Subject: One walking robot for rough ground

Hello,

Our university lab studies how machines cross old lava fields. We need a robot with two driven rear wheels and two air-driven front legs. We want one this year and have no plans for more. It need not balance or run, and it carries no payload.

From standing, it should set a front foot on a ledge 100 mm high, step 150 mm forward, and place the foot 50 mm to either side. It should walk straight up a 15 degree slope. From our gait studies, allow for these forces on one foot: 115 N upward, with either 155 N along the direction of travel or 85 N sideways. Each foot must report contact wherever a stone meets its underside.

If the stop button is pressed, or power or air fails, it must stop and stay standing, on the slope too. It must not restart by itself.

A tether brings 24 V DC, 210 W steady with short peaks of half as much again, and clean air at 6 bar. Our planning computer rides on board. It is a PC/104 card that takes 5 V and 10 W.

The way to our test ground has a gate 1 m wide. The robot should pass it with its legs straight ahead and all hoses on. Two people lift it into the van, so 32 kg is the most. We work in dry weather, but the ground is gritty and dusty.

We have about 20,000 euros for parts and outside work. Students will repair the robot with hand tools, and will change the sensors and cards as the research goes on.

Please tell us what you propose.

Kind regards,
The robotics lab

The designer's answer:

**What the ground asks of it**

1. **Loads.** I start from a mass of 25 kg. Adding up the links gives about 29 kg, so I use 282 N. I estimate the centre of mass 260 mm ahead of the axle. The legs stand 667 mm ahead of it, so one foot alone carries 282 × 260 / 667 = 110 N. That is only 5 N under the brief's 115 N, so it must be worked out again once mass and centre of mass are measured. On 15 degrees each wheel needs 282 × sin 15° × 0.195 / 2 = 7.1 N m.

**Legs without knees**

2. **Three separate axes instead of a knee.** With a knee, 115 N at a 150 mm step is 17 N m. On a 50 mm lever that asks 345 N of a cylinder, more than the size chosen below can give. I use an upright lift, a horizontal reach and a swing about an upright pin. The lift takes the weight along its own axis. Lift and reach have 200 mm of stroke. Standing, the lift is 132 mm out and the reach 15 mm.

3. **Bore 25.** At 6 bar, less 15% for seals, it pushes 250 N and pulls 210 N. A 20 mm bore with its standard 8 mm rod pulls 264 mm² × 0.6 × 0.85 = 135 N, under the 155 N needed. All six are catalogue cylinders.

4. **Swing cylinders that cross.** Drawn in, a swing cylinder is 315 mm between pins. From lever tip to the robot's middle there are only 245 mm. Laid outboard, two of them would break the 1 m gate. Each therefore crosses to a post on the far side, and the two posts are offset so that the cylinders pass each other. The least lever is 154 mm, which gives 210 × 0.154 = 32 N m. The need is 85 × 0.362 = 31 N m. The left cylinder has 12.5 mm of spare stroke. A collar on its rod takes that up, so both legs stop at 20 degrees.

5. **Stiff reach, light lift.** A side force at the sole twists the reach.
   - The reach has two hollow rods, 16 × 2 mm, 70 mm apart. I estimate 64 N m in each. Over 275 mm³ that is 233 MPa.
   - The worst reach bushing sees about 1 kN, also an estimate. A plain bush with friction 0.1 would lose 100 N there alone and leave at most 110 N of pull. Ball bushings rated 2.4 kN are used instead.
   - The lift has 10 mm rods with a 5 mm bore. Fully out, 155 N × 320 mm over two rods is 24.8 N m each, or 270 MPa. Its bushes see up to 335 N. At a friction of 0.1 they cost about 120 N in all and leave 130 N of push, so PTFE-lined ones do.
   - Wipers keep grit out of both.

6. **Hip.** Two sealed 6004 bearings stand 40 mm apart. An estimated 116 N m puts 116 / 0.040 = 2.9 kN on each, against a static rating of 5 kN.

**Wheels that push and hold**

7. **Drive.** A 90 W motor gives 0.09 N m × 156 × 0.72 = 10 N m, against 7.1 N m. A spring-applied brake holds 0.1 × 156 = 15.6 N m without current. Hanging the wheel on the gearbox shaft would save parts but put every shock into the gearbox. The wheel has its own axle and bearings, and a jaw coupling for 26 N m passes only torque.

8. **Bicycle wheels.** The budget speaks for bicycle parts. Tyres 390 mm across sit on bought rims, each laced with 16 spokes to a turned hub. Only the hub and a thin disc are made.

**A frame and box that students can change**

9. **Slotted 45 mm profile.** A welded frame would fix every mounting place. Slots let clips and air parts move. The axle lies 25 mm below the rails' centreline, so its 56 mm housing would cut into them. The rails part there, and a 6 mm plate bridges the gap. Dowels locate the axle, hip and anchor plates.

10. **Riveted sheet box.** Walls are 0.8 mm, and 1.5 mm where hands press plugs and the stop button. The nose is 107 mm narrower on each side than the rear, which leaves room for plug hoods and looms inside the tyres.

**Feet that feel any stone**

11. The sole floats on four plunger switches, so an off-centre stone still works one. Two pegs take the pull along the ground. Washers on them limit the drop to 2.4 mm, and the switches work at 1.25 mm.

**Stopping without falling**

12. All fill and vent valves shut without current, so each cylinder keeps its air. A stop drops two relays in series, applies the brakes and vents the manifold. Only a start button restores power. A watchdog stops the robot in the same way 0.1 s after the computer's last pulse.

13. **Leads and hoses.** Six plugs on the box serve the six cylinders. Looms are clipped wherever they pass a tyre and have slack at hips and reaches. Motors, encoders and feet have keyed plugs.

**Making one robot**

No tool pays for one robot.
- Rails, cross members, angles: 6063 stock, sawn and drilled.
- Box panels, wheel discs, potentiometer brackets: 5052 sheet, laser-cut. The floor and the brackets are then bent.
- Axle, anchor and foot plates, swing levers: 6061 plate, laser-cut, then drilled or bored.
- Guide blocks, yokes, hip brackets: 6061, milled. Sockets that must line up come from one set-up.
- Rod plates: 7075, milled.
- Hubs, housings, hip and lever spacers: turned aluminium. Axles, hip pins and bearing spacers: turned 303 stainless.
- Guide rods: bought chromed hollow shaft, with the ends worked.
- Foot bodies and sole plates: PA12 powder printing, which gives the hollow shell and nut pockets without a mould.
- Nine circuit cards on three layouts.
- Bought: cylinders, valves, potentiometers, gear motors, bearings, couplings, rims, tyres, fittings.

**Assembly and service**

1. Put slot nuts in the front rails and bolt these to the front and middle cross members.
2. Build each wheel drive on the bench and dowel it on. Add the rear rails, then the rear cross member.
3. Mount the air parts, hips and anchors.
4. Build each leg on the bench, drop it into its hip, then pin on the swing cylinder.
5. Build the box, bolt it down, stack the cards, plug in the leads between them, close the lid.
6. Plug in the outer leads and fit the wheels.

For service, prop the front and empty each chamber with its bleed button. A foot comes off with one plug and four nuts.

**Check against the brief**

- Ledge 100 mm: met. The foot rises 132 mm, less 2.4 mm of sole drop.
- Step 150 mm: met, 185 mm.
- Sideways 50 mm: met. At the shortest reach, 162 × sin 20° = 55 mm.
- 115 N upward: to be tested. With the lift fully out and 155 N along, bush friction leaves about 130 N of its 250 N.
- 155 N along: to be tested. I estimate 185 N of pull at full reach.
- 85 N sideways: to be tested. At the worst place it is 32 against 31 N m on paper, which leaves almost no reserve, and the column leans by an estimated 2.9 degrees. The computer must therefore keep the swing to 8 degrees at full reach. That still gives 50 mm, and the lever of 197 mm there gives 41 N m.
- Slope 15 degrees: torque and brake met. Grip is to be tested.
- Contact, no self-restart, and a safe stop by the button or without power: provided for, to be tested.
- Stop when air fails: not met yet. No switch senses the supply pressure, so the computer must notice from the legs' potentiometers that they no longer follow. A pressure switch ahead of the dump valve must drop the two relays instead; at what pressure, so that no leg sinks first, has to be tested.
- 24 V, 210 W: about 8.8 A steady and 12 A for seconds, to be measured. The steady 211 W is just over the limit, so except in short peaks the computer must keep the motors below their 3 A; the slope takes 7.1 / 10 × 3 = 2.1 A each.
- Computer: met. It has its own standoffs and a 5 V supply of 3 A, and takes 10 / 5 = 2 A.
- Repair with hand tools: met for cards, legs, cylinders, potentiometers and foot switches, which are screwed or plugged; encoders change with their motors. The lift's bushes and the axles' bearings need a press, and the box walls a rivet gun. An inside puller, a threaded rod with washers, a hand riveter, and a two-arm puller and driving tube for the bearings must therefore come with the robot; whether the first two change a bush without harm to its seat has to be tried.
- Gate 1 m: met, about 880 mm over the legs' hoses, with the tether trailing behind.
- 32 kg: not shown yet. The estimate is about 29 kg, too close to call. To be weighed before release; if it is over, the plates must be lightened.
- 20,000 euros: not costed. The parts list and outside work must be priced before ordering. Stock profile, bicycle wheels, catalogue cylinders and the absence of tooling serve it.

Weak spots:
- On one foot the centre of mass is only about 60 mm inside the support triangle. Across or down a slope, both feet should stay down. A tilt sensor must keep the lifts from raising a foot there, from an angle to be worked out once the centre of mass is measured; the robot then has to back down slopes, while someone beside it keeps the tether clear of the wheels.
- Lifting both wheels over a 100 mm ledge takes 172 N × 0.170 m = 29 N m, almost their joint stall torque of 30 N m. The legs must help.
- The box has vents and a fan, so fine dust gets in. The fan must blow in through a filter mat, so that air leaves by the vents; whether the cards stay cool then has to be tested.

The model below still lacks the pressure switch, the tilt sensor and the filter. It can't be released without them.

design.py (build123d, millimetres) builds the pieces and their assembly, and ends with product, the parts list, where each made piece names the folder of its shop programs. Its other words: bodies: what moves as one, the first standing still; joins: how the copies of a body hold; joints: a tree, each at 0 in the pose drawn; stops: copies that meet at the end of a range; loops: pins that close a linkage; rolls: how it runs on the floor; cables: drawn only; order: each copy with the way it comes from, and how far; show: about six seconds of the product at work; along: threaded on before the wire is fixed; yearly: how many are made in a year; spec: the ratings, loads, sizes and flows of such a product; drives: what moves each axis; tools: tool points with their payload. Part 1 of 5:

FILE: design.py
"""Two driven rear wheels and two air-driven front legs (swing, reach, lift).

The axle lies along x and the robot walks toward -y; its right side is -x.
"""

import math
from collections import defaultdict, namedtuple
from contextlib import contextmanager
from functools import cache
from itertools import groupby

from build123d import *


# ---------------------------------------------------------------- sizes

PITCH = {3: 0.5, 4: 0.7, 5: 0.8, 6: 1.0, 8: 1.25, 10: 1.5, 12: 1.75}
CLEAR = {3: 3.4, 4: 4.5, 5: 5.5, 6: 6.6, 8: 9.0, 10: 11.0}
LEAD_IN, EDGE_BREAK = 0.5, 0.2
SINK = 2.24  # ISO 10642 head, in diameters
PORT_D, PORT_PITCH = 9.7, 0.907  # G1/8

# Frame: stock 45 x 45 light profile, slot 10, with 6 mm lips and a core for M12
PROFILE, SLOT, LIP, PROFILE_R = 45, 10, 6, 2
CHAMBER, CORE, CORE_HOLE, PROFILE_WALL = 20, 15, 10.2, 1.4
FRAME_Z, RAIL_X = 220, 223.5
FRAME_TOP = FRAME_Z + PROFILE / 2
FRAME_FRONT, MID_CROSS_Y = -579, -193.5
FRAME_REAR, AXLE_GAP = 185, 32  # the rails part at the axle housing
REAR_CROSS_Y = FRAME_REAR - PROFILE / 2
FRONT_RAIL, REAR_RAIL = -FRAME_FRONT - AXLE_GAP, FRAME_REAR - AXLE_GAP
CROSS_MEMBER = 2 * RAIL_X - PROFILE
FRONT_RAIL_BOLTS, REAR_RAIL_BOLTS = (PROFILE / 2, MID_CROSS_Y - FRAME_FRONT), (REAR_CROSS_Y - AXLE_GAP,)
BOLT_ACCESS_D, CORE_BOLT_D, CORE_BOLT_L, CORE_THREAD, FASTENING_PLATE = 8, 12, 30, 25, (44, 17, 2)
NUT_T, NUT_RIDGE = 5, 1.5  # slot nut
RAIL_DOWEL_L, RAIL_DOWEL_SEAT, RAIL_DOWEL_HOLE, TOP_DOWEL_AT = 24, 6, 5.05, 9  # from a plate through the slot into the core
END_CAP_T = 3

# Wheels; places along the axle are measured from the robot's middle
WHEEL_R, WHEEL_X, TYRE_W, KNOBS, KNOB_H, KNOB_GAP = 195, 314, 50, 44, 4, 10
BEAD_R, RIM_R, RIM_BED_R, RIM_W, RIM_WALL = 152.5, 158, 147, 38, 2  # ETRTO 305 rim
SPOKES, SPOKE_D, SPOKE_HOLE, SPOKE_LEAD, SPOKE_PITCH, NIPPLE_D, NIPPLE_L = 16, 2, 2.4, 60, 0.45, 4, 12
DISC_D, DISC_T, DISC_TIE_R, DISC_TIE_SPAN, DISC_TIE_HOLE, DISC_TIE = 314, 0.6, 135, 10, 3.2, (2.5, 1)
DISC_AT = WHEEL_X + RIM_W / 2
HUB_D, HUB_FLANGE_D, HUB_FLANGE_T, HUB_FLANGE_AT, HUB_PCD = 32, 56, 3, 15, 46
KEY_W, KEY_L, KEY_SEAT, KEY_TOP = 6, 25, 3.5, 12.8  # DIN 6885 on a 20 mm shaft

# Wheel drive
BEARING_BORE, BEARING_D, BEARING_W, INNER_RING_D = 20, 42, 12, 27  # 6004-2RS
SHOULDER_D, END_PLAY = 37, 0.1
SPACER_D, SPACER_L = 26, 8
HOUSING_D, HOUSING_FROM, HOUSING_TO, COUPLING_ROOM = 56, 183, 281, 52
WAIST_D, WAIST_FROM, WAIST_TO = 47, 195, 243
AXLE_PLATE_AT, AXLE_PLATE_T, AXLE_PLATE_BOLTS, AXLE_PLATE_DOWELS = RAIL_X + PROFILE / 2, 6, (44, 130), (65, 109)
HOUSING_FLANGE_D, HOUSING_FLANGE_T, HOUSING_PCD = 76, 4, 66
BEARING_SPAN = 31
SEAT_FLOOR = HOUSING_TO - BEARING_SPAN - BEARING_W - END_PLAY
COVER_T, COVER_PCD, COVER_THREAD = 2, 49, 7
MOTOR_FLANGE_D, MOTOR_FLANGE_T, MOTOR_FLANGE_LIP = 62, 6, 2
MOTOR_AT = HOUSING_FROM - MOTOR_FLANGE_T
GEARHEAD_D, GEARHEAD_L, MOTOR_D, MOTOR_L, BRAKE_D, BRAKE_L, ENCODER_L = 42, 70, 35, 71, 32, 14, 18
MOTOR_PILOT_D, MOTOR_PCD, MOTOR_SHAFT_D, MOTOR_SHAFT_L = 26, 35, 12, 24
COUPLING_D, COUPLING_HUB_L, COUPLING_GAP, SPIDER_T, SPIDER_BORE, SPIDER_RING, JAWS = 40, 17, 16, 12, 18, 22, 3  # jaw coupling, size 19, short
JAW_ANGLE, COUPLING_SCREW_D = 90 / JAWS, 5
COUPLING_AT, COUPLING_L = MOTOR_AT + MOTOR_SHAFT_L - COUPLING_HUB_L, 2 * COUPLING_HUB_L + COUPLING_GAP
STUB_D, STUB_L, STUB_KEY_W, STUB_KEY_L, STUB_KEY_SEAT, STUB_KEY_TOP = 16, COUPLING_HUB_L, 5, 14, 3, 10.3
MOTOR_KEY_W, MOTOR_KEY_L, MOTOR_KEY_TOP, KEY_PLAY = 4, 16, 7.8, 0.3
AXLE_FROM, AXLE_TO = COUPLING_AT + COUPLING_L - STUB_L, 350
HUB_AT = HOUSING_TO + SPACER_L
HUB_L = DISC_AT - HUB_AT
KEY_AT = HUB_AT + HUB_L / 2
KEY_HOLE_D, KEY_HOLE_AT = 6, AXLE_FROM + STUB_L / 2  # in the housing, over the axle hub's set screw
ENCODER_D, ENCODER_HUMP = 30, 21

# Keyed round sockets and plugs of the leads to motors (M12 x 1), encoders and feet (M8 x 1), IEC 61076-2
LARGE_PLUG_D, SMALL_PLUG_D, FIELD_SOCKET_L, FIELD_THREAD_L, FIELD_PLUG_L = 12, 8, 9, 5, 22
MOTOR_SOCKET = (MOTOR_D / 2 + FIELD_SOCKET_L, 0, LARGE_PLUG_D - GEARHEAD_L - MOTOR_L)
ENCODER_SOCKET = (ENCODER_HUMP + FIELD_SOCKET_L, 0, -GEARHEAD_L - MOTOR_L - BRAKE_L - ENCODER_L / 2)

# Air cylinders: ISO 6432, bore 25; z = 0 is the front cap's face and the rod leaves toward -z
BORE, BARREL_D, CAP_D, CAP_L, CAP_SPIGOT, PORT_FLAT = 25, 28, 30, 18, 5, 14
NOSE_D, NOSE_L, NOSE_PITCH = 22, 22, 1.5
ROD_D, ROD_PITCH, ROD_SHOULDER, ROD_THREAD = 10, 1.25, 28, 22
EYE_AT, EYE_D, EYE_W = 12, 8, 16
LONG_BODY, LONG_STROKE = 290, 200
SWING_STROKE, SHOULDER_TO_EYE = 160, 104  # ISO 6432 length XC, without the stroke
SWING_BODY = SHOULDER_TO_EYE + SWING_STROKE - ROD_SHOULDER - EYE_AT
LOCK_NUT_T, ROD_JOINT_AT, NOSE_NUT_T = 5, 36, 8

# Guide units, in the cylinder's coordinates with +x outward. The rods are hollow shafts, sold hardened, ground and chromed, and run behind wipers:
# the lift's in PTFE-lined bushes, the reach's, which a side force on the foot twists, in ball bushings.
Guide = namedtuple("Guide", "width front rear gap mount_at rod_at rod_d rod_l socket relief_d bush_d bush_l wiper_d valves")
LIFT = Guide(width=80, front=-53, rear=63, gap=37, mount_at=6, rod_at=29, rod_d=10, rod_l=373, socket=7, relief_d=11, bush_d=12, bush_l=12, wiper_d=14, valves=(88, 203))
REACH = Guide(width=100, front=-61, rear=88, gap=40, mount_at=0, rod_at=35, rod_d=16, rod_l=409, socket=28, relief_d=21, bush_d=26, bush_l=36, wiper_d=26, valves=(98, 208))
BLOCK_T, BLOCK_BEVEL, BLOCK_CORNER_R, BRIDGE_T = 34, 1, 3.5, 10  # the gaps take the nose nut's box spanner, 35 across
BLOCK_WEB, NOSE_HOLE, BRIDGE_HOLE = NOSE_L - NOSE_NUT_T, NOSE_D + 0.5, CAP_D + 0.5
BLOCK_GROOVE_AT, BLOCK_GROOVE_W, BLOCK_GROOVE_DEEP = 5, 3, 0.8
BUSH_PRESS, BUSH_PLAY, WIPER_T = 0.04, 0.05, 3
GUIDE_THREAD, GUIDE_ROD_BORE, REACH_ROD_BORE, ROD_GROOVE_D, ROD_GROOVE_W = 13, 5, 12, 15.2, 5
MOUNT_HOLES, MOUNT_THREAD = [(x, y) for x in (-12, 12) for y in (-18, 18)], 10
DOWELS, DOWEL_D, DOWEL_SEAT, DOWEL_HOLE = [(-12, 0), (12, 0)], 5, 7, 8
DOWEL_SLOT_L = 6  # what sits on a block has a hole for the first dowel and a slot, in line with it, for the second
ROD_PLATE_T, ROD_PLATE_AT, ROD_PLATE_EAR_R = 12, -90, 8
ROD_PLATE_BACK = ROD_PLATE_AT - ROD_PLATE_T
COLUMN_BRACKET_T, COLUMN_POCKET, COLUMN_DOWEL_HOLE = 32, (46, 14), 10

# Linear potentiometers: z = 0 is the front face
POT_W, POT_CAP_L, POT_PLUG_L, POT_FOOT_T, POT_ROD_D, POT_STUD_L = 32, 12, 32, 4, 6, 10
LONG_POT, SWING_POT = 279, 203
POT_TIE_AT, POT_TIE_D, POT_TIE_OUT = 13.5, 3, 10
POT_FEET, POT_FOOT_AT = (43, 91), 29
POT_X, POT_FRONT = BLOCK_T / 2 + POT_FOOT_T + POT_W / 2, -46

# Valves, clamped on each potentiometer
VALVE_T, VALVE_W, VALVE_L, VALVE_PORT_AT, VALVE_FITTING_L, VALVE_PEG_D = 20, 34, 24, 8.5, 18, 4
CLAMP_T, CLAMP_W, CLAMP_L, CLAMP_SCREW_AT = 3, 60, 22, 24
SWING_VALVES = (64, 178)
TUBE_D, COLLAR_D, COLLAR_L = 6, 11, 4
BAND_AT, BAND_W, BAND_T, LIFT_TIES, REACH_TIES = 181, 20, 0.8, (150, 240), (100, 156)
Y_NECK, Y_L, Y_SPREAD, ELBOW_RISE, ELBOW_L = 12, 51, 6.5, 15, 38

# Legs
HIP_X, HIP_Y, ARM_Z = 277, -490, 308
COLUMN_Z = ARM_Z - LIFT.mount_at
REACH_OUT, LIFT_OUT, SWING_RANGE = 15, 132, 20  # as it stands
HIP_PLATE_T, HIP_PLATE_W, HIP_PLATE_IN, HIP_PLATE_OUT, HIP_BOLT_AT = 8, 78, 97, 36, 26
HIP_LIP, HIP_FLANGE_D, HIP_FLANGE_W, HIP_FLANGE_T = 3, 58, 38, 6
HIP_SPACER_L, HIP_SPACER_RIM_T, HIP_PIN_BORE = 28, 4, 10  # the bearings stand 40 apart
HIP_STACK = 2 * BEARING_W + HIP_SPACER_L
HIP_BOSS = HIP_STACK + END_PLAY + HIP_LIP - HIP_PLATE_T
HIP_NECK = ARM_Z - REACH.width / 2 - (FRAME_TOP + HIP_PLATE_T - HIP_LIP)
LEVER_T, LEVER_IN, LEVER_L, LEVER_ROOT, LEVER_TIP_R, LEVER_HOLE = 8, 32, 228, 28, 11, 10.2
ROD_END_L, ROD_END_D, BALL_D, BALL_W = 43, 28, 19, 14  # ISO 12240-4, bore 10
LEVER_SPACER_D, LEVER_SPACER_L = 18, REACH.width / 2 - BALL_W / 2
ANCHOR_X, ANCHOR_SKEW = 140, 87  # the two swing cylinders pass each other
SPARE_STROKE, STROKE_COLLAR_D = 12.5, 20  # of the left one, beyond the swing's range
STROKE_COLLAR_L = ROD_SHOULDER - NOSE_L + SPARE_STROKE
ANCHOR_T, ANCHOR_BOLT_AT, ANCHOR_NOSE, POST_D, POST_PILOT_D, POST_PILOT_L = 8, 22, 15, 22, 12, 2
PIVOT_L, PIVOT_THREAD, EYE_PLAY = 20, 11, 0.2  # ISO 7379 shoulder screw 8 x 20
POST_L = ARM_Z - EYE_W / 2 - FRAME_TOP - ANCHOR_T
BRACKET_T, BRACKET_R, BRACKET_RISE, BRACKET_EAR, BRACKET_WAIST = 3, 3, 21, (16, 72), 34
SWING_POT_X = BRACKET_RISE + BRACKET_T + POT_FOOT_T + POT_W / 2
FLAG_T, SADDLE_AT, SADDLE_FROM, SADDLE_W, SADDLE_L = 3, 146, 7, 36, 12

# Feet
FOOT_PLATE_T, FOOT_PLATE_W, FOOT_PLATE_L = 6, 80, 88
FOOT_H, SOLE_PLATE_T, SOLE_T, PAD_D, PAD_T = 54, 3, 2, 20, 3
FOOT_ROWS = [(0, 92, 100, 7), (9, 95, 103, 11), (18, 98, 106, 14), (27, 94, 102, 12), (36, 85, 93, 10), (45, 83, 91, 8), (54, 88, 96, 4)]  # height, width, length, corner
FOOT_BOLT, SOLE_EAR, SOLE_EAR_R = (33, 37), (42, 46), 10
FOOT_ROOM_ROWS = [(5, 87, 95, 6), (18, 92, 100, 11), (27, 88, 96, 9), (36, 79, 87, 7), (45, 76, 84, 5), (54, 74, 82, 4)]
FOOT_FLOOR, FOOT_BOSS, FOOT_SENSOR, SENSOR_NUT_AT, PLUNGER_D = FOOT_ROOM_ROWS[0][0], 9, (19, 31), 5, 4
SOLE_PEGS, SOLE_PEG_D, SOLE_PEG_HOLE, SOLE_DROP = [(0, -31), (0, 31)], 8, 8.6, 2.4
SOLE_PEG_L, SOLE_WASHER, SOLE_KEY_HOLE, FOOT_BOLT_SEAT = FOOT_BOSS + SOLE_DROP, (4.3, 12, 1), 5, 8
TIE_AT, TIE_W, TIE_T, TIE_GROOVE = 18, 3.6, 1.2, 1.6
FOOT_STUD_L = 40
JUNCTION, SENSOR_L = (12, 24, 10), 24
FOOT_CABLE_AT, FOOT_SOCKET_STEM = (-29, 0), 8

# Electronics box: plan corners anticlockwise, over the edge angles
BOX_X, BOX_REAR, SHOULDER_Y, BOX_NOSE_X, BOX_FRONT, BOX_TOP = 270, 221, 47, 163, -120, 567
PLAN = [(-BOX_NOSE_X, BOX_FRONT), (BOX_NOSE_X, BOX_FRONT), (BOX_NOSE_X, SHOULDER_Y), (BOX_X, SHOULDER_Y),
        (BOX_X, BOX_REAR), (-BOX_X, BOX_REAR), (-BOX_X, SHOULDER_Y), (-BOX_NOSE_X, SHOULDER_Y)]
FRONT, LEFT_NOSE, LEFT_SHOULDER, LEFT_SIDE, REAR, RIGHT_SIDE, RIGHT_SHOULDER, RIGHT_NOSE = range(8)
INNER_CORNERS = (LEFT_SHOULDER, RIGHT_NOSE)
BOX_H = BOX_TOP - FRAME_TOP
ANGLE, ANGLE_T, PANEL_T, PANEL_GAP, MITRE_GAP = 20, 1.5, 0.8, 0.5, 0.2
STOUT_T = 1.5  # the two walls on which a hand presses the stop button and the plugs
WALL_T = [STOUT_T if k in (RIGHT_SIDE, RIGHT_NOSE) else PANEL_T for k in range(8)]
FLOOR_T, FLOOR_R, FLOOR_RIM, FLOOR_RIM_SHORT = 1, 1.2, 18, 24
RIVET_D, RIVET_HOLE, RIVET_AT, RIVET_ROWS, FLOOR_RIVET_AT = 3.2, 3.3, 11, (30, 170, 280), 34
RIVET_BUSH_HOLE, RIVET_BUSH_L = 6, 3.2
FLOOR_BOLTS = [(x, y) for x in (-RAIL_X, RAIL_X) for y in (75, 165)]
BEACON_AT, BEACON_D, BEACON_H, BEACON_SCREW_AT = (0, 150), 76, 32, 22
FAN_AT, FAN_W, FAN_T, FAN_HOLES, FAN_OPENING = (155, 150), 80, 25, 71.5, 76
STOP_AT, STOP_BOX, STOP_SCREW_AT = (123, 271), (60, 64, 32), 20  # along its wall, and above the floor
PANEL_AT, SOCKET_PANEL, SOCKET_PANEL_SCREW_AT, SWITCH_AT, DATA_AT = (87, 173), (126, 26, 2), 56, -34, 34
SOCKET_D, SOCKET_FLAT, DATA_SOCKET_D, PANEL_PLAY, PLUG_AT, PLUG_RING_D = 16, 7, 12, 0.2, 6, 18
DSUB_AT = [(x, y) for y in (215, 193, 171) for x in (62, 112)]
DSUB_CUT, DSUB_FLANK, DSUB_CUT_R, DSUB_SCREW_AT, DSUB_SCREW_HOLE = (28.8, 11.4), 80, 3.3, 16.65, 3.1  # DA-15, IEC 60807-3: cut-out for a flange behind the panel
DSUB_SHELL, DSUB_SHELL_L, DSUB_BACK, DSUB_BACK_L = (24.7, 7.9), 6, (27.5, 10.7), 8
DSUB_FLANGE_T, DSUB_HOOD_L, JACK_D, JACK_PITCH, JACK_POST_H, JACK_HEAD_AT = 1, 37, 2.84, 0.635, 5, 13  # 4-40 UNC
SPARE_HOLES = [(60, 135), (120, 135)]
RESISTOR_AT, RESISTOR_HOLES, RESISTOR_PLATE = (56, 172), 54, (64, 64, 1.5)
THERMOSTAT, THERMOSTAT_TAB = (10, 9, 4.5), (6.5, 1.3)  # TO-220
START_AT, WALL_CLIPS_AT = (490, 271), [(103, 100), (103, 30)]  # start button in the rear wall, and the cord's clips behind the wheel
VENTS, VENT_SIZE, VENT_PITCH, VENT_AT = 12, (6, 60), 14, (400, 70)  # air inlet

# Cards in the box
CARD, CARD_HOLE_AT, CARD_HOLE, CARD_R = (100, 80, 1.6), (46, 36), 3.2, 2
COMPUTER, COMPUTER_HOLES = (90.17, 95.89, 1.6), [(-40.005, -42.865), (40.005, -42.865), (-36.195, 42.865), (37.465, 42.865)]  # PC/104
COMPUTER_STANDOFF_L, BUS_PINS_L = 18, 10.5
STANDOFF_L, STANDOFF_HOLE, PILLAR_L = 8, 4.2, 45
PISTON_STACKS, WHEEL_STACK, POWER_AT, COMPUTER_AT = [(-150, 140), (150, 140)], (-85, -50), (85, -50), (0, 140)
FLOOR_GROMMETS, GROMMET_D, GROMMET_BORE = [(-30, 74), (30, 74), (0, -95)], 22, 9  # the holes pass each lead's plugs
PLUG_H = 9  # keyed upright plugs; their places on each card follow
PISTON_PLUGS = {"field": (0, -33), "bus": (-22, 33), "power": (24, 33)}
WHEEL_PLUGS = {"bus": (-14, -33), "encoder": (-24, 33), "motor": (14, 33), "power": (32, 33), "logic": (35, -35)}
POWER_PLUGS = {"inlet": (-35, 33), "right wheel": (-19, 33), "left wheel": (-4, 33), "right leg": (10, 33), "left leg": (21, 33), "resistor": (34, 33),
               "dump valve": (-36, -33), "stop": (-21, -33), "beacon": (-6, -33), "fan": (6, -33), "computer": (28, -33),
               "thermostat": (-45, -16), "right logic": (44, -4), "left logic": (44, 6)}

# Air supply on the middle cross member
MANIFOLD, OUTLETS, OUTLET_PITCH, GALLERY_D, GALLERY_L, GALLERY_DROP, MANIFOLD_BOLT_AT = (100, 30, 20), 6, 14, 8.8, 90, 14, 35
MANIFOLD_X, SERVICE_X, SERVICE_BOLT_AT = -10, -20, 44
TETHER_D, CLIP_XS = 8, (83, 115)

# Leads, and the lined P-clips that hold them: bore, from screw to bore, and screw
FOOT_CABLE_D, LOOM_D, LEAD_D, WIRE_D, FINE_WIRE_D = 5, 5, 3.5, 2.5, 1.5
Clip = namedtuple("Clip", "bore reach screw")
TETHER_CLIP, LOOM_CLIP, SLOT_CLIP, CLIP_T, CLIP_W = Clip(TETHER_D, 13, 6), Clip(12, 15, 4), Clip(12, 15, 6), 2, 14
HOOD_CLIPS_AT = [(x - LOOM_CLIP.reach, 70) for x, _ in DSUB_AT[:2]]
FRONT_CLIPS_AT, SLOT_CLIP_YS, LEVER_CLIP_AT, ARM_CLIP_TILT = [(x, 155) for x in (70, 255)], (-262, -178), (-6, 56), 35
# Leads under ties, about the axis of a barrel or a potentiometer: each foot's cable, the left lift's pair, and each reach's loom
TIED_FOOT_CABLE, TIED_PAIR = ([Vector((BARREL_D + LOOM_D) / 2 + BAND_T, 0).rotate(Axis.Z, turn) for turn in turns] for turns in ([-42], [128, 145]))
TIED_LOOM = [Vector(0, (POT_W + LOOM_D) / 2)]
LEAD_TIE_Z, LOOM_TIE_Z = 150, 232
WRAP_D, WRAP_PITCH, WRAP_BARE = 1.5, 15, 25  # spiral wrap, which leaves a tube's ends bare

# ---------------------------------------------------------------- features

UP, DOWN = (0, 0, 1), (0, 0, -1)
ON = (Align.CENTER, Align.CENTER, Align.MIN)
UNDER = (Align.CENTER, Align.CENTER, Align.MAX)


def at(origin, z=UP, x=None):
    """A place, by its origin and the ways of its z and x."""
    return Plane(origin=origin, z_dir=z, x_dir=x).location


def circle_of(pcd, count=4, start=45):
    turns = [math.radians(start + 360 * k / count) for k in range(count)]
    return [(pcd / 2 * math.cos(t), pcd / 2 * math.sin(t)) for t in turns]


def corners(x, y):
    return [(x, y), (-x, y), (-x, -y), (x, -y)]


def level(points, z):
    return [(x, y, z) for x, y in points]


def drill(points, normal, d, depth):
    """Holes into the face that looks along normal."""
    with Locations(*[at(p, normal) for p in points]):
        Cylinder(d / 2, depth, align=UNDER, mode=Mode.SUBTRACT)


def tap_blind(points, normal, d, depth):
    drill(points, normal, d, depth)
    drill(points, normal, d - PITCH[d], depth + 2 * PITCH[d])


def ream_blind(points, normal, d, depth):
    drill(points, normal, d, depth)
    drill(points, normal, d - 0.1, depth + 2)


def dowel_slot(point, normal, depth):
    """Along x; it stops the turning about the other dowel and leaves their distance free."""
    with BuildSketch(Plane(point, x_dir=(1, 0, 0), z_dir=normal)) as slot:
        SlotOverall(DOWEL_SLOT_L, DOWEL_D)
    extrude(slot.sketch, amount=-depth, mode=Mode.SUBTRACT)


def countersink(points, normal, d, depth):
    """Clearance holes for ISO 10642 screws."""
    drill(points, normal, CLEAR[d], depth)
    with Locations(*[at(p, normal) for p in points]):
        Cone(d / 2, SINK * d / 2, (SINK - 1) * d / 2, align=UNDER, mode=Mode.SUBTRACT)


def lead_in(points, normal, d):
    with Locations(*[at(p, normal) for p in points]):
        Cone(d / 2, d / 2 + LEAD_IN, LEAD_IN, align=UNDER, mode=Mode.SUBTRACT)


def steps_of(*rows):
    """One side of a turned piece, from rows (diameter, from, to, chamfer at from, chamfer at to); a bore's chamfers are negative."""
    points = []
    for d, z0, z1, c0, c1 in ((*row, 0, 0)[:5] for row in rows):
        points += [(d / 2 - c0, z0), (d / 2, z0 + abs(c0)), (d / 2, z1 - abs(c1)), (d / 2 - c1, z1)]
    return list(dict.fromkeys(points))


def section(outside, inside=None):
    """The half section between two sides, to revolve about z."""
    inside = inside or [(0, outside[0][1]), (0, outside[-1][1])]
    with BuildSketch(Plane.XZ) as sketch:
        Polygon(*dict.fromkeys(outside + inside[::-1]), align=None)
    return sketch.sketch


def hexagon(flats, z=0):
    with BuildSketch(Plane.XY.offset(z)) as sketch:
        RegularPolygon(flats / 2, 6, major_radius=False)
    return sketch.sketch


# ---------------------------------------------------------------- frame


CORNER_ROOM = PROFILE / 2 - CHAMBER / 2 - 2 * PROFILE_WALL


@cache
def profile_section():
    half, under, side, wall, web = PROFILE / 2, PROFILE / 2 - LIP, CHAMBER / 2, PROFILE_WALL, PROFILE_WALL / math.sqrt(2)
    flank = [(SLOT / 2, half), (SLOT / 2, under), (side, under), (side, side + web), (0, web)]
    corner = [(side + wall, side + wall), (side + wall, under + wall), (SLOT / 2 + wall, under + wall), (SLOT / 2 + wall, half - wall), (half - wall, half - wall)]
    with BuildSketch() as sketch:
        RectangleRounded(PROFILE, PROFILE, PROFILE_R)
        with PolarLocations(0, 4):
            Polygon(*dict.fromkeys([(-u, v) for u, v in flank] + flank[::-1]), align=None, mode=Mode.SUBTRACT)
            Polygon(*dict.fromkeys([(v, u) for u, v in corner] + corner[::-1]), align=None, mode=Mode.SUBTRACT)
        RegularPolygon(CORE / 2, 8, major_radius=False, rotation=22.5)
        Circle(CORE_HOLE / 2, mode=Mode.SUBTRACT)
    return Plane.YZ * sketch.sketch


# Dowel holes along each rail, from the side and from the top; both front rails have those of both anchors
FRONT_RAIL_DOWELS = ([-y - FRAME_FRONT for y in AXLE_PLATE_DOWELS],
                     [HIP_Y + y + k * TOP_DOWEL_AT - FRAME_FRONT for y in (0, LEVER_L - ANCHOR_SKEW, LEVER_L + ANCHOR_SKEW) for k in (-1, 1)])
REAR_RAIL_DOWELS = ([y - AXLE_GAP for y in AXLE_PLATE_DOWELS], [])


def rail(length, bolts, side_dowels, top_dowels):
    """A side rail; a key reaches the cross members' bolts through its core, and dowels in the core locate the plates."""
    with BuildPart() as part:
        extrude(profile_section(), amount=length, dir=(1, 0, 0))
        drill([(x, 0, CORE / 2) for x in bolts], UP, BOLT_ACCESS_D, CORE)
        drill([(x, 0, CORE / 2) for x in side_dowels], UP, RAIL_DOWEL_HOLE, CORE)
        for x in top_dowels:
            drill([(x, CORE / 2, 0)], (0, 1, 0), RAIL_DOWEL_HOLE, CORE)
    return part.part


@cache
def make_front_rail():
    return rail(FRONT_RAIL, FRONT_RAIL_BOLTS, *FRONT_RAIL_DOWELS)


@cache
def make_rear_rail():
    return rail(REAR_RAIL, REAR_RAIL_BOLTS, *REAR_RAIL_DOWELS)


@cache
def make_cross_member():
    with BuildPart() as part:
        extrude(profile_section(), amount=CROSS_MEMBER, dir=(1, 0, 0))
        drill([(0, 0, 0)], (-1, 0, 0), CORE_BOLT_D, CORE_THREAD)
        drill([(CROSS_MEMBER, 0, 0)], (1, 0, 0), CORE_BOLT_D, CORE_THREAD)
    return part.part


@cache
def make_end_cap():
    with BuildPart() as part:
        with BuildSketch():
            RectangleRounded(PROFILE, PROFILE, PROFILE_R)
        extrude(amount=END_CAP_T)
        chamfer(part.faces().sort_by(Axis.Z)[-1].edges(), 0.8)
        Cylinder(CORE_HOLE / 2 + 0.04, 10, align=UNDER)  # ribbed pegs
        with GridLocations(PROFILE / 2 + CHAMBER / 2, PROFILE / 2 + CHAMBER / 2, 2, 2):
            Cylinder(CORNER_ROOM / 2 - 0.1, 6, align=UNDER)
    return part.part


@cache
def make_fastening_plate():
    """Clamps a rail's lips to a cross member's end, z = 0; its two tabs reach into that member's slots and keep it from turning."""
    length, width, thick = FASTENING_PLATE
    with BuildPart() as part:
        with Locations((0, 0, LIP)):
            Box(length, width, thick, align=ON)
            with GridLocations(length - 2, 0, 2, 1):
                Box(2, SLOT - 0.4, LIP + 4, align=UNDER)
        Hole(CORE_BOLT_D / 2 + 0.1)
    return part.part


CORE_BOLT_NECK = LIP + FASTENING_PLATE[2] + 0.5


@cache
def make_core_bolt():
    """The profile maker's bolt: its neck passes the slot and its low head lies in the chamber; z = 0 is the head's underside."""
    with BuildPart() as part:
        revolve(section(steps_of((CORE_BOLT_D, -CORE_BOLT_L, -CORE_BOLT_NECK, 1), (SLOT - 0.2, -CORE_BOLT_NECK, 0), (18, 0, 4, 0, 1))), Axis.Z)
        extrude(hexagon(6, 4), amount=-4.5, mode=Mode.SUBTRACT)
    return part.part


@cache
def make_slot_nut():
    """M6 nut for a 10 mm slot, which a spring ball holds where it is put; z = 0 is the profile's face and x runs along the slot."""
    ball = CORE / 2 - PROFILE / 2 + 2
    with BuildPart() as part:
        with Locations((0, 0, -LIP)):
            Box(20, 14, NUT_T, align=UNDER)
            Box(20, SLOT - 0.4, NUT_RIDGE, align=ON)
        with Locations((7, 0, ball)):
            Cylinder(2.4, -LIP - ball, align=ON)
            Sphere(2)
        drill([(0, 0, 0)], UP, 6, LIP + NUT_T)
    return part.part


# ---------------------------------------------------------------- wheel drive (z runs outward along the axle, y is up)

PLATE_BOLTS, PLATE_DOWELS = ([(s * x, FRAME_Z - WHEEL_R) for s in (-1, 1) for x in row] for row in (AXLE_PLATE_BOLTS, AXLE_PLATE_DOWELS))
HOUSING_OUTSIDE = steps_of(
    (HOUSING_D - 0.04, HOUSING_FROM, WAIST_FROM, LEAD_IN),
    (WAIST_D, WAIST_FROM, WAIST_TO),
    (HOUSING_D - 0.04, WAIST_TO, AXLE_PLATE_AT + AXLE_PLATE_T),
    (HOUSING_FLANGE_D, AXLE_PLATE_AT + AXLE_PLATE_T, AXLE_PLATE_AT + AXLE_PLATE_T + HOUSING_FLANGE_T),
    (HOUSING_D, AXLE_PLATE_AT + AXLE_PLATE_T + HOUSING_FLANGE_T, HOUSING_TO, 0, LEAD_IN))
HOUSING_INSIDE = steps_of((BEARING_D, HOUSING_FROM, HOUSING_FROM + COUPLING_ROOM, -LEAD_IN), (SHOULDER_D, HOUSING_FROM + COUPLING_ROOM, SEAT_FLOOR),
                          (BEARING_D, SEAT_FLOOR, HOUSING_TO, 0, -LEAD_IN))
MOTOR_FLANGE_OUTSIDE = steps_of((MOTOR_FLANGE_D, 0, MOTOR_FLANGE_T + MOTOR_FLANGE_LIP, LEAD_IN, LEAD_IN))
MOTOR_FLANGE_INSIDE = steps_of((MOTOR_PILOT_D, 0, MOTOR_FLANGE_T), (HOUSING_D, MOTOR_FLANGE_T, MOTOR_FLANGE_T + MOTOR_FLANGE_LIP, 0, -LEAD_IN))
AXLE_OUTSIDE = steps_of(
    (STUB_D - 0.02, AXLE_FROM, AXLE_FROM + STUB_L, LEAD_IN),
    (BEARING_BORE + 0.01, AXLE_FROM + STUB_L, HOUSING_TO - BEARING_SPAN, LEAD_IN),
    (SPACER_D - 2, HOUSING_TO - BEARING_SPAN, HOUSING_TO - BEARING_W),
    (BEARING_BORE + 0.01, HOUSING_TO - BEARING_W, HOUSING_TO - 0.5),
    (BEARING_BORE - 0.04, HOUSING_TO - 0.5, DISC_AT - 1, 0, LEAD_IN),
    (8, DISC_AT - 1, DISC_AT + 2),
    (10, DISC_AT + 2, AXLE_TO, 0, 1))
# Keyways by middle, length, width and floor; the stub's runs out at its end
AXLE_KEYWAYS = [(KEY_AT, KEY_L, KEY_W, BEARING_BORE / 2 - KEY_SEAT), (AXLE_FROM + STUB_L / 2 - 2.5, STUB_L + 4, STUB_KEY_W, STUB_D / 2 - STUB_KEY_SEAT)]
HUB_FLANGES = [WHEEL_X - HUB_AT + s * HUB_FLANGE_AT + k * HUB_FLANGE_T / 2 for s in (-1, 1) for k in (-1, 1)]
HUB_OUTSIDE = steps_of((HUB_D, 0, HUB_FLANGES[0], LEAD_IN), (HUB_FLANGE_D, *HUB_FLANGES[:2]), (HUB_D, *HUB_FLANGES[1:3]), (HUB_FLANGE_D, *HUB_FLANGES[2:]),
                       (HUB_D, HUB_FLANGES[3], HUB_L))
HUB_INSIDE = steps_of((BEARING_BORE, 0, HUB_L, -LEAD_IN, -LEAD_IN))
SPACER_OUTSIDE, SPACER_INSIDE = steps_of((SPACER_D, 0, SPACER_L)), steps_of((BEARING_BORE + 0.2, 0, SPACER_L))


@cache
def make_axle_plate():
    """Bridges the front and rear rail, and carries the axle housing."""
    reach, top = AXLE_PLATE_BOLTS[-1] + 12, HOUSING_FLANGE_D / 2
    with BuildPart() as part:
        with BuildSketch() as sketch:
            half = [(26, -top), (64, 12), (reach, 12), (reach, top)]
            Polygon(*(half + [(-x, y) for x, y in half[::-1]]), align=None)
            fillet(sketch.vertices(), 6)
        extrude(amount=AXLE_PLATE_T)
        drill([(0, 0, AXLE_PLATE_T)], UP, HOUSING_D, AXLE_PLATE_T)
        lead_in([(0, 0, AXLE_PLATE_T)], UP, HOUSING_D)
        drill(level(PLATE_BOLTS, AXLE_PLATE_T), UP, CLEAR[6], AXLE_PLATE_T)
        drill(level(PLATE_DOWELS, AXLE_PLATE_T), UP, DOWEL_D, AXLE_PLATE_T)
        drill(level(circle_of(HOUSING_PCD), AXLE_PLATE_T), UP, 5, AXLE_PLATE_T)
    return part.part


@cache
def make_axle_housing():
    """Holds both bearings and the coupling."""
    with BuildPart() as part:
        revolve(section(HOUSING_OUTSIDE, HOUSING_INSIDE), Axis.Z)
        drill(level(circle_of(HOUSING_PCD), AXLE_PLATE_AT + AXLE_PLATE_T + HOUSING_FLANGE_T), UP, CLEAR[5], HOUSING_FLANGE_T)
        tap_blind(level(circle_of(COVER_PCD, start=0), HOUSING_TO), UP, 3, COVER_THREAD)
        tap_blind(level(circle_of(COVER_PCD), HOUSING_FROM), DOWN, 3, COVER_THREAD)
        drill([(WAIST_D / 2, 0, KEY_HOLE_AT)], (1, 0, 0), KEY_HOLE_D, WAIST_D / 2)
    return part.part


@cache
def make_hole_plug():
    """Shuts the housing's key hole; z = 0 is the underside of its head."""
    with BuildPart() as part:
        revolve(section(steps_of((KEY_HOLE_D + 0.4, -2.5, 0, LEAD_IN), (KEY_HOLE_D + 3, 0, 1, 0, 0.3))), Axis.Z)
    return part.part


@cache
def make_bearing_cover():
    with BuildPart() as part:
        with BuildSketch():
            Circle(HOUSING_D / 2)
            Circle(SHOULDER_D / 2, mode=Mode.SUBTRACT)
        extrude(amount=COVER_T)
        drill(level(circle_of(COVER_PCD, start=0), COVER_T), UP, CLEAR[3], COVER_T)
    return part.part


@cache
def make_motor_flange():
    with BuildPart() as part:
        revolve(section(MOTOR_FLANGE_OUTSIDE, MOTOR_FLANGE_INSIDE), Axis.Z)
        countersink(level(circle_of(MOTOR_PCD, start=0), MOTOR_FLANGE_T), UP, 3, MOTOR_FLANGE_T)
        drill(level(circle_of(COVER_PCD), MOTOR_FLANGE_T), UP, CLEAR[3], MOTOR_FLANGE_T)
    return part.part


@cache
def make_axle():
    with BuildPart() as part:
        revolve(section(AXLE_OUTSIDE), Axis.Z)
        for middle, length, width, floor in AXLE_KEYWAYS:
            with BuildSketch(Plane((floor, 0, middle), x_dir=UP, z_dir=(1, 0, 0))):
                SlotOverall(length, width)
            extrude(amount=width, mode=Mode.SUBTRACT)
    return part.part


@cache
def make_hub_key():
    """DIN 6885 A."""
    with BuildPart() as part:
        with BuildSketch():
            SlotOverall(KEY_L, KEY_W)
        extrude(amount=KEY_W)
    return part.part


@cache
def make_coupling_key():
    """DIN 6885 B, which bears over its whole length."""
    with BuildPart() as part:
        Box(STUB_KEY_L, STUB_KEY_W, STUB_KEY_W, align=ON)
    return part.part


@cache
def make_bearing_spacer():
    with BuildPart() as part:
        revolve(section(SPACER_OUTSIDE, SPACER_INSIDE), Axis.Z)
    return part.part


@cache
def make_ring(inside, outside, height):
    """A plain bought ring: a bearing's race, a washer, a seal or a collar."""
    with BuildPart() as part:
        Cylinder(outside / 2, height, align=ON)
        Hole(inside / 2)
    return part.part


# Lacing, about the tyre's middle: the outer flange's spokes lead and the inner flange's trail, so that they cross and drive both ways
SPOKE_TURNS = [Rot(0, 0, 360 * k / SPOKES) * Rot(180 * (k % 2), 0, 0) for k in range(SPOKES)]
SPOKE_HEAD = Vector(*circle_of(HUB_PCD, 1, SPOKE_LEAD)[0], HUB_FLANGE_AT + HUB_FLANGE_T / 2)
SPOKE_ELBOW = SPOKE_HEAD - (0, 0, HUB_FLANGE_T + SPOKE_D / 2 + 0.1)
SPOKE_END = Vector(RIM_BED_R + RIM_WALL - 0.5, 0, 0)
SPOKE_WAY = (SPOKE_END - SPOKE_ELBOW).normalized()
NIPPLES = [turn * at(SPOKE_END, SPOKE_WAY) for turn in SPOKE_TURNS]
HUB_HOLES = [[(Pos(0, 0, WHEEL_X - HUB_AT) * turn * Pos(SPOKE_HEAD)).position for turn in SPOKE_TURNS[k::2]] for k in (0, 1)]
DISC_TIES = [turn * at(SPOKE_END - (SPOKE_END.X - DISC_TIE_R) * SPOKE_WAY, UP, SPOKE_WAY.cross(Vector(UP))) for turn in SPOKE_TURNS[::2]]


@cache
def make_wheel_hub():
    """Keyed spool to which the rim is laced."""
    with BuildPart() as part:
        revolve(section(HUB_OUTSIDE, HUB_INSIDE), Axis.Z)
        Box(KEY_TOP, KEY_W, HUB_L, align=(Align.MIN, Align.CENTER, Align.MIN), mode=Mode.SUBTRACT)
        for holes, normal in zip(HUB_HOLES, (UP, DOWN)):
            drill(holes, normal, SPOKE_HOLE, HUB_FLANGE_T)
    return part.part


@cache
def make_wheel_disc():
    """The axle's nut holds its middle, and eight ties hold its edge to the outer spokes."""
    with BuildPart() as part:
        Cylinder(DISC_D / 2, DISC_T, align=ON)
        Hole(CLEAR[10] / 2)
        with Locations(*[tuple((tie * Pos(k * DISC_TIE_SPAN / 2, 0)).position)[:2] for tie in DISC_TIES for k in (-1, 1)]):
            Hole(DISC_TIE_HOLE / 2)
    return part.part


@cache
def make_disc_tie():
    """Round a spoke, which passes the origin along y, and through the disc."""
    (width, thick), disc, spoke = DISC_TIE, RIM_W / 2 - DISC_TIES[0].position.Z, SPOKE_D / 2 + 0.1
    flank = [(spoke / 2, -spoke), (spoke, -spoke / 2), ((DISC_TIE_SPAN - thick) / 2, disc - 0.5), ((DISC_TIE_SPAN - thick) / 2, disc + DISC_T)]
    loop = flank + [(-x, z) for x, z in flank[::-1]]
    with BuildPart() as part:
        with BuildSketch(Plane.XZ):
            Polygon(*loop, align=None)
            offset(amount=thick)
            Polygon(*loop, align=None, mode=Mode.SUBTRACT)
        extrude(amount=width / 2, both=True)
        with Locations((DISC_TIE_SPAN / 2, 0, disc / 2)):
            Box(4, 4.5, 4.5)
    return part.part


@cache
def make_rim():
    """Single-wall rim; z = 0 is the tyre's middle. The valve and its hole are left out."""
    half, wall = RIM_W / 2, RIM_WALL
    flank = [(RIM_BED_R, half - 9), (BEAD_R - wall, half - 5), (BEAD_R - wall, half), (RIM_R, half), (RIM_R, half - wall), (BEAD_R, half - wall), (BEAD_R, half - 6),
             (RIM_BED_R + wall, half - 10)]
    with BuildPart() as part:
        with BuildSketch(Plane.XZ):
            Polygon(*(flank + [(r, -z) for r, z in flank[::-1]]), align=None)
        revolve(axis=Axis.Z)
        with Locations(*NIPPLES):
            Cylinder(NIPPLE_D / 2 + 0.2, 2 * wall, align=UNDER, mode=Mode.SUBTRACT)
            Cylinder(NIPPLE_D / 2 + 1.2, wall, align=ON, mode=Mode.SUBTRACT)
    return part.part


@cache
def make_spoke():
    """The origin is the underside of its head."""
    with BuildPart() as part:
        with BuildLine():
            FilletPolyline((0, 0, 0), SPOKE_ELBOW - SPOKE_HEAD, SPOKE_END - SPOKE_HEAD, radius=0.6 * SPOKE_D)
        with BuildSketch():
            Circle(SPOKE_D / 2)
        sweep()
        Cone(SPOKE_D, 0.6 * SPOKE_D, 1, align=ON)
    return part.part


@cache
def make_nipple():
    """z = 0 is the underside of its head."""
    with BuildPart() as part:
        revolve(section(steps_of((NIPPLE_D, -NIPPLE_L, 0, 0.3), (NIPPLE_D + 2, 0, 2, 0, LEAD_IN)), steps_of((SPOKE_D, -NIPPLE_L, 2))), Axis.Z)
    return part.part


@cache
def make_tyre():
    bead, casing = RIM_W / 2 - 2, WHEEL_R - KNOB_H
    with BuildPart() as part:
        with BuildSketch(Plane.XZ):
            with BuildLine():
                wall = Spline((RIM_R + 0.5, bead), (172, TYRE_W / 2 - 1), (185, 16), (casing, 0), (185, -16), (172, 1 - TYRE_W / 2), (RIM_R + 0.5, -bead))
                Polyline(wall @ 1, (BEAD_R, -bead), (BEAD_R, bead), wall @ 0)
            make_face()
            with Locations((171.5, 0)):
                Ellipse(17, 20, mode=Mode.SUBTRACT)
        revolve(axis=Axis.Z)
        knob = math.tau * WHEEL_R / KNOBS - KNOB_GAP
        with PolarLocations(WHEEL_R, KNOBS):
            with Locations(Rot(0, 90, 0)):
                Box(12, knob - 4, KNOB_H + 1.5, align=UNDER)
        with PolarLocations(WHEEL_R - 5.5, KNOBS, 180 / KNOBS):
            with Locations(Pos(0, 0, 17) * Rot(0, 48, 0), Pos(0, 0, -17) * Rot(0, 132, 0)):
                Box(12, knob, KNOB_H + 2, align=UNDER)
    return part.part


@cache
def make_gearhead():
    """z = 0 is its mounting face."""
    with BuildPart() as part:
        revolve(section(steps_of((GEARHEAD_D, -GEARHEAD_L, 0, 1, LEAD_IN), (MOTOR_PILOT_D - 0.04, 0, 2, 0, LEAD_IN))), Axis.Z)
        drill([(0, 0, 2)], UP, MOTOR_SHAFT_D + 0.1, 22)
        drill(level(circle_of(MOTOR_PCD, start=0), 0), UP, 3, 8)
    return part.part


def field_socket(mouth, normal, d):
    """A socket's threaded collar round its keyed insert; the contacts are left out."""
    with Locations(at(mouth, normal)):
        Cylinder(d / 2, FIELD_SOCKET_L + 2, align=UNDER)
    drill([mouth], normal, d - 2, FIELD_THREAD_L + 1)


@cache
def make_field_plug(d):
    """Its ring screws onto the socket, whose mouth is z = 0, and its tail clamps the cable's jacket."""
    with BuildPart() as part:
        revolve(section(steps_of((d + 3, -FIELD_THREAD_L, 4, LEAD_IN, LEAD_IN), (d + 1, 4, FIELD_PLUG_L - 6), (d + 2, FIELD_PLUG_L - 6, FIELD_PLUG_L, 0, 1))), Axis.Z)
        Cylinder(d / 2, FIELD_THREAD_L, align=UNDER, mode=Mode.SUBTRACT)
        Cylinder(d / 2 - 1.1, FIELD_THREAD_L, align=UNDER)
    return part.part


@cache
def make_motor():
    """Its socket has two poles for the armature and two for the brake."""
    with BuildPart() as part:
        with Locations((0, 0, -GEARHEAD_L)):
            Cylinder(MOTOR_D / 2, MOTOR_L, align=UNDER)
        field_socket(MOTOR_SOCKET, (1, 0, 0), LARGE_PLUG_D)
    return part.part


@cache
def make_brake():
    """On the motor's rear shaft: springs apply it, and 24 V release it."""
    with BuildPart() as part:
        with Locations((0, 0, -GEARHEAD_L - MOTOR_L)):
            Cylinder(BRAKE_D / 2, BRAKE_L, align=UNDER)
    return part.part


@cache
def make_encoder():
    with BuildPart() as part:
        with BuildSketch(Plane.XY.offset(-GEARHEAD_L - MOTOR_L - BRAKE_L)):
            Circle(ENCODER_D / 2)
            Rectangle(ENCODER_HUMP, ENCODER_D - 6, align=(Align.MIN, Align.CENTER))
        extrude(amount=-ENCODER_L)
        field_socket(ENCODER_SOCKET, (1, 0, 0), SMALL_PLUG_D)
    return part.part


@cache
def make_motor_shaft():
    with BuildPart() as part:
        revolve(section(steps_of((MOTOR_SHAFT_D, -20, MOTOR_SHAFT_L, 0, LEAD_IN))), Axis.Z)
        with Locations((MOTOR_KEY_TOP - KEY_PLAY - MOTOR_KEY_W / 2, 0, MOTOR_SHAFT_L - 1)):
            Box(MOTOR_KEY_W, MOTOR_KEY_W, MOTOR_KEY_L, align=UNDER)
    return part.part


def sectors(inside, count, start, z):
    """A coupling's jaws, or its spider's legs."""
    with BuildSketch(Plane.XY.offset(z)) as sketch:
        with PolarLocations(0, count, start):
            Polygon((0, 0), *(circle_of(2 * COUPLING_D, 1, k * JAW_ANGLE / 2)[0] for k in (-1, 1)), align=None)
        Circle(inside / 2, mode=Mode.SUBTRACT)
        Circle(COUPLING_D / 2, mode=Mode.INTERSECT)
    return sketch.sketch

@cache
def make_coupling_hub(bore, key_w, key_top, jaws_at):
    """z = 0 is its back; the shaft ends flush with its face, and the set screw bears on the key. At 15 N m the motor's key presses 104 MPa, the axle's 67."""
    with BuildPart() as part:
        Cylinder(COUPLING_D / 2, COUPLING_HUB_L, align=ON)
        extrude(sectors(SPIDER_RING + 0.6, JAWS, jaws_at, COUPLING_HUB_L), amount=(COUPLING_GAP + SPIDER_T) / 2)
        chamfer(part.edges().group_by(Axis.Z)[-1], 0.8)
        drill([(0, 0, 0)], DOWN, bore, COUPLING_HUB_L)
        Box(key_top, key_w, COUPLING_HUB_L, align=(Align.MIN, Align.CENTER, Align.MIN), mode=Mode.SUBTRACT)
        drill([(COUPLING_D / 2, 0, COUPLING_HUB_L / 2)], (1, 0, 0), COUPLING_SCREW_D, COUPLING_D / 2)
    return part.part


@cache
def make_spider():
    """z = 0 is its middle; pips keep it off the hubs."""
    with BuildPart() as part:
        Cylinder(SPIDER_RING / 2, SPIDER_T)
        extrude(sectors(SPIDER_BORE, 2 * JAWS, JAW_ANGLE, 0), amount=SPIDER_T / 2, both=True)
        with PolarLocations(COUPLING_D / 2 - 3, 2 * JAWS, JAW_ANGLE):
            Cylinder(1.2, COUPLING_GAP)
        Hole(SPIDER_BORE / 2)
    return part.part


# ---------------------------------------------------------------- cylinders, potentiometers and valves (bought)

PISTON_FROM = CAP_L + CAP_SPIGOT


def piston_length(body, stroke):
    return body - 2 * PISTON_FROM - stroke


def port(z):
    """A G1/8 port in a cap's -x side, with its passage to the cushion bore."""
    with Locations((-PORT_FLAT, 0, z)):
        Box(4, CAP_D, CAP_L, align=(Align.MAX, Align.CENTER, Align.CENTER), mode=Mode.SUBTRACT)
    drill([(-PORT_FLAT, 0, z)], (-1, 0, 0), PORT_D, 6)
    drill([(-PORT_FLAT, 0, z)], (-1, 0, 0), 4, PORT_FLAT)


@cache
def make_barrel(body):
    with BuildPart() as part:
        revolve(section(steps_of((BARREL_D, CAP_L, body - CAP_L)), steps_of((BORE, CAP_L, body - CAP_L))), Axis.Z)
    return part.part


@cache
def make_front_cap():
    with BuildPart() as part:
        revolve(section(steps_of((NOSE_D, -NOSE_L, 0, 1), (CAP_D, 0, CAP_L, LEAD_IN, LEAD_IN), (BORE, CAP_L, PISTON_FROM)),
                        steps_of((11, -NOSE_L, -20), (16, -20, -14), (12, -14, 2), (13, 2, PISTON_FROM))), Axis.Z)
        port(CAP_L / 2)
    return part.part


@cache
def make_rear_cap():
    """z = 0 is its rear face; the eye lies along y."""
    with BuildPart() as part:
        revolve(section(steps_of((BORE, -PISTON_FROM, -CAP_L), (CAP_D, -CAP_L, 0, LEAD_IN, LEAD_IN), (NOSE_D, 0, NOSE_L, 0, 1))), Axis.Z)
        drill([(0, 0, -PISTON_FROM)], DOWN, 13, CAP_L)
        port(-CAP_L / 2)
        with Locations((0, EYE_W / 2 + 3, 0), (0, -EYE_W / 2 - 3, 0)):
            Box(CAP_D, 6, NOSE_L, align=ON, mode=Mode.SUBTRACT)
        drill([(0, EYE_W / 2, EYE_AT)], (0, 1, 0), EYE_D, EYE_W)
    return part.part


@cache
def make_piston_rod(body, stroke):
    """Rod, cushion sleeves and grooved piston, drawn in."""
    z0, length = PISTON_FROM + stroke, piston_length(body, stroke)
    z1, mid, land = z0 + length, z0 + length / 2, BORE - 0.4
    with BuildPart() as part:
        revolve(section(steps_of(
            (ROD_D, -ROD_SHOULDER - ROD_THREAD, z0 - 12, 1), (12.5, z0 - 12, z0, 1), (land, z0, z0 + 2), (18, z0 + 2, z0 + 7), (land, z0 + 7, mid - 3),
            (22, mid - 3, mid + 3), (land, mid + 3, z1 - 7), (18, z1 - 7, z1 - 2), (land, z1 - 2, z1), (12.5, z1, z1 + 12, 0, 1))), Axis.Z)
    return part.part


COLLAR_SLEEVE = steps_of((8.8, -4, -3), (7.6, -3, 0))


@cache
def make_collar():
    """Release collar of a push-in fitting, barbed in its mouth."""
    with BuildPart() as part:
        revolve(section(COLLAR_SLEEVE + steps_of((COLLAR_D, 0, COLLAR_L)), steps_of((TUBE_D + 0.1, -4, COLLAR_L))), Axis.Z)
    return part.part


def tube_sockets(points, normal, depth):
    drill(points, normal, TUBE_D + 0.1, depth)
    drill(points, normal, 7.6, 3)
    drill([Vector(p) - 3 * Vector(normal) for p in points], normal, 8.8, 1)


@cache
def make_y_fitting():
    """Push-in Y on a G1/8 stem; z = 0 is the port's face."""
    with BuildPart() as part:
        Cylinder(PORT_D / 2, 5.5, align=UNDER)
        extrude(hexagon(12), amount=Y_NECK)
        Cylinder(TUBE_D / 2, Y_NECK + COLLAR_L, align=ON)
        with BuildSketch(Plane.XY.offset(Y_NECK + COLLAR_L)):
            SlotOverall(15, 12)
        with BuildSketch(Plane.XY.offset(Y_L - 20)):
            SlotOverall(2 * Y_SPREAD + 12, 12)
        loft()
        extrude(part.faces().sort_by(Axis.Z)[-1], amount=20)
        tube_sockets([(-Y_SPREAD, 0, Y_L), (Y_SPREAD, 0, Y_L)], UP, 20)
        drill([(0, 0, -5.5)], DOWN, 4, Y_L - 12)
        with Locations((0, 0, Y_L - 20)):
            Box(2 * Y_SPREAD, 4, 4, mode=Mode.SUBTRACT)
    return part.part


@cache
def make_elbow_fitting():
    """The same Y on a swivel elbow; its branches point along x."""
    with BuildPart() as part:
        Cylinder(PORT_D / 2, 5.5, align=UNDER)
        extrude(hexagon(12), amount=6)
        Cylinder(5.5, ELBOW_RISE + 5.5, align=ON)
        with BuildSketch(Plane((0, 0, ELBOW_RISE), x_dir=(0, 1, 0), z_dir=(1, 0, 0))):
            SlotOverall(10.5, 10)
        with BuildSketch(Plane((ELBOW_L - 20, 0, ELBOW_RISE), x_dir=(0, 1, 0), z_dir=(1, 0, 0))):
            SlotOverall(2 * Y_SPREAD + 12, 12)
        loft()
        extrude(part.faces().sort_by(Axis.X)[-1], amount=20)
        tube_sockets([(ELBOW_L, y, ELBOW_RISE) for y in (-Y_SPREAD, Y_SPREAD)], (1, 0, 0), 20)
        drill([(0, 0, -5.5)], DOWN, 4, ELBOW_RISE + 7)
        drill([(ELBOW_L - 19, 0, ELBOW_RISE)], (1, 0, 0), 4, ELBOW_L - 19)
        with Locations((ELBOW_L - 20, 0, ELBOW_RISE)):
            Box(4, 2 * Y_SPREAD, 4, mode=Mode.SUBTRACT)
    return part.part


@cache
def make_push_in_fitting(thread, length):
    with BuildPart() as part:
        Cylinder(thread / 2, length, align=UNDER)
        extrude(hexagon(11), amount=5)
        Cylinder(5.4, VALVE_FITTING_L, align=ON)
        Hole(thread / 4)
        tube_sockets([(0, 0, VALVE_FITTING_L)], UP, 14)
    return part.part


@cache
def make_pot_body(length):
    """Ribbed case with two pairs of feet on its -x side; four tie screws hold both caps, and stand out of the front one."""
    with BuildPart() as part:
        with BuildSketch(Plane.XY.offset(POT_CAP_L)):
            RectangleRounded(POT_W, POT_W, 2)
            with PolarLocations(POT_W / 2, 4):
                with Locations((0, -8), (0, 8)):
                    Rectangle(2, 2.5, mode=Mode.SUBTRACT)
            Rectangle(26, 26, mode=Mode.SUBTRACT)
        extrude(amount=length - 2 * POT_CAP_L)
        with Locations(*level(corners(POT_TIE_AT, POT_TIE_AT), POT_CAP_L)):
            Cylinder(POT_TIE_D / 2, POT_CAP_L + POT_TIE_OUT, align=UNDER)
        with Locations(*level(corners(POT_TIE_AT, POT_TIE_AT), length - POT_CAP_L)):
            Cylinder(POT_TIE_D / 2, POT_CAP_L, align=ON)
        with Locations(*[(-POT_W / 2, 0, z) for z in POT_FEET]):
            Box(POT_FOOT_T, 2 * POT_FOOT_AT + 10, 12, align=(Align.MAX, Align.CENTER, Align.CENTER))
        drill([(-POT_W / 2, s * POT_FOOT_AT, z) for z in POT_FEET for s in (-1, 1)], (1, 0, 0), CLEAR[4], POT_FOOT_T)
    return part.part


@cache
def make_pot_cap():
    with BuildPart() as part:
        with BuildSketch():
            RectangleRounded(POT_W + 1, POT_W + 1, 3)
        extrude(amount=POT_CAP_L)
        Hole(POT_ROD_D / 2 + 0.05)
        with Locations(*corners(POT_TIE_AT, POT_TIE_AT)):
            Hole(POT_TIE_D / 2)
    return part.part


@cache
def make_pot_plug():
    """Junction plug in which the loom divides."""
    with BuildPart() as part:
        with BuildSketch():
            RectangleRounded(POT_W - 1, POT_W - 1, 3)
        extrude(amount=POT_PLUG_L)
        fillet(part.faces().sort_by(Axis.Z)[-1].edges(), 1.5)
    return part.part


@cache
def make_pot_rod(stroke, out):
    """Wiper, rod and ball coupling, drawn in; z = 0 is the coupling's shoulder, which stands out so far before the case."""
    wiper = out + POT_CAP_L + stroke + 4
    with BuildPart() as part:
        revolve(section(steps_of((5, -POT_STUD_L, 0, LEAD_IN), (9, 0, 12), (12, 12, 28, 2, 2), (POT_ROD_D, 28, wiper))), Axis.Z)
        with Locations((0, 0, wiper)):
            Box(25.8, 25.8, 14, align=ON)
    return part.part


VALVE_PORTS = [(y, end) for end in (-1, 1) for y in (-VALVE_PORT_AT, VALVE_PORT_AT)]


@cache
def make_valve_body():
    """Fill and vent valve side by side, both shut without current and tight both ways, so that the chamber keeps its air.

    They leave at +z, and the supply passes through at -z. The exhaust has a silencer, and a button opposite opens the vent by hand.
    """
    with BuildPart() as part:
        Box(VALVE_T, VALVE_W, VALVE_L)
        with Locations((-VALVE_T / 2, 0, 0)):
            Box(VALVE_T - 5, VALVE_W, VALVE_L - 7, align=(Align.MIN, Align.CENTER, Align.CENTER), mode=Mode.SUBTRACT)
        with GridLocations(0, 2 * VALVE_PORT_AT, 1, 2):
            Cylinder(3, VALVE_L)
        with Locations(*[at((0, y, end * VALVE_L / 2), (0, 0, end)) for y, end in VALVE_PORTS]):
            Cylinder(5, VALVE_FITTING_L, align=ON)
        with Locations(at((VALVE_T / 2 - 2.5, VALVE_W / 2, 0), (0, 1, 0))):
            Cylinder(2.5, 3, align=ON)
        with Locations(at((VALVE_T / 2 - 2.5, -VALVE_W / 2, 0), (0, -1, 0))):
            Cylinder(2, 2, align=ON)
        with Locations(*[at((VALVE_T / 2, y, 0), (1, 0, 0)) for y in (-VALVE_PORT_AT, VALVE_PORT_AT)]):
            Cylinder(VALVE_PEG_D / 2, CLAMP_T, align=ON)
        for y, end in VALVE_PORTS:
            tube_sockets([(0, y, end * (VALVE_L / 2 + VALVE_FITTING_L))], (0, 0, end), 14)
    return part.part


@cache
def make_valve_coils():
    with BuildPart() as part:
        with Locations((-VALVE_T / 2, 0, 0)):
            Box(VALVE_T - 5, VALVE_W + 2, VALVE_L - 7, align=(Align.MIN, Align.CENTER, Align.CENTER))
        with GridLocations(0, 2 * VALVE_PORT_AT, 1, 2):
            Hole(3)
    return part.part


@cache
def make_tube_plug():
    with BuildPart() as part:
        revolve(section(steps_of((TUBE_D + 0.1, -14 - COLLAR_L, 0, LEAD_IN), (9, 0, 6, 0, 1))), Axis.Z)
    return part.part
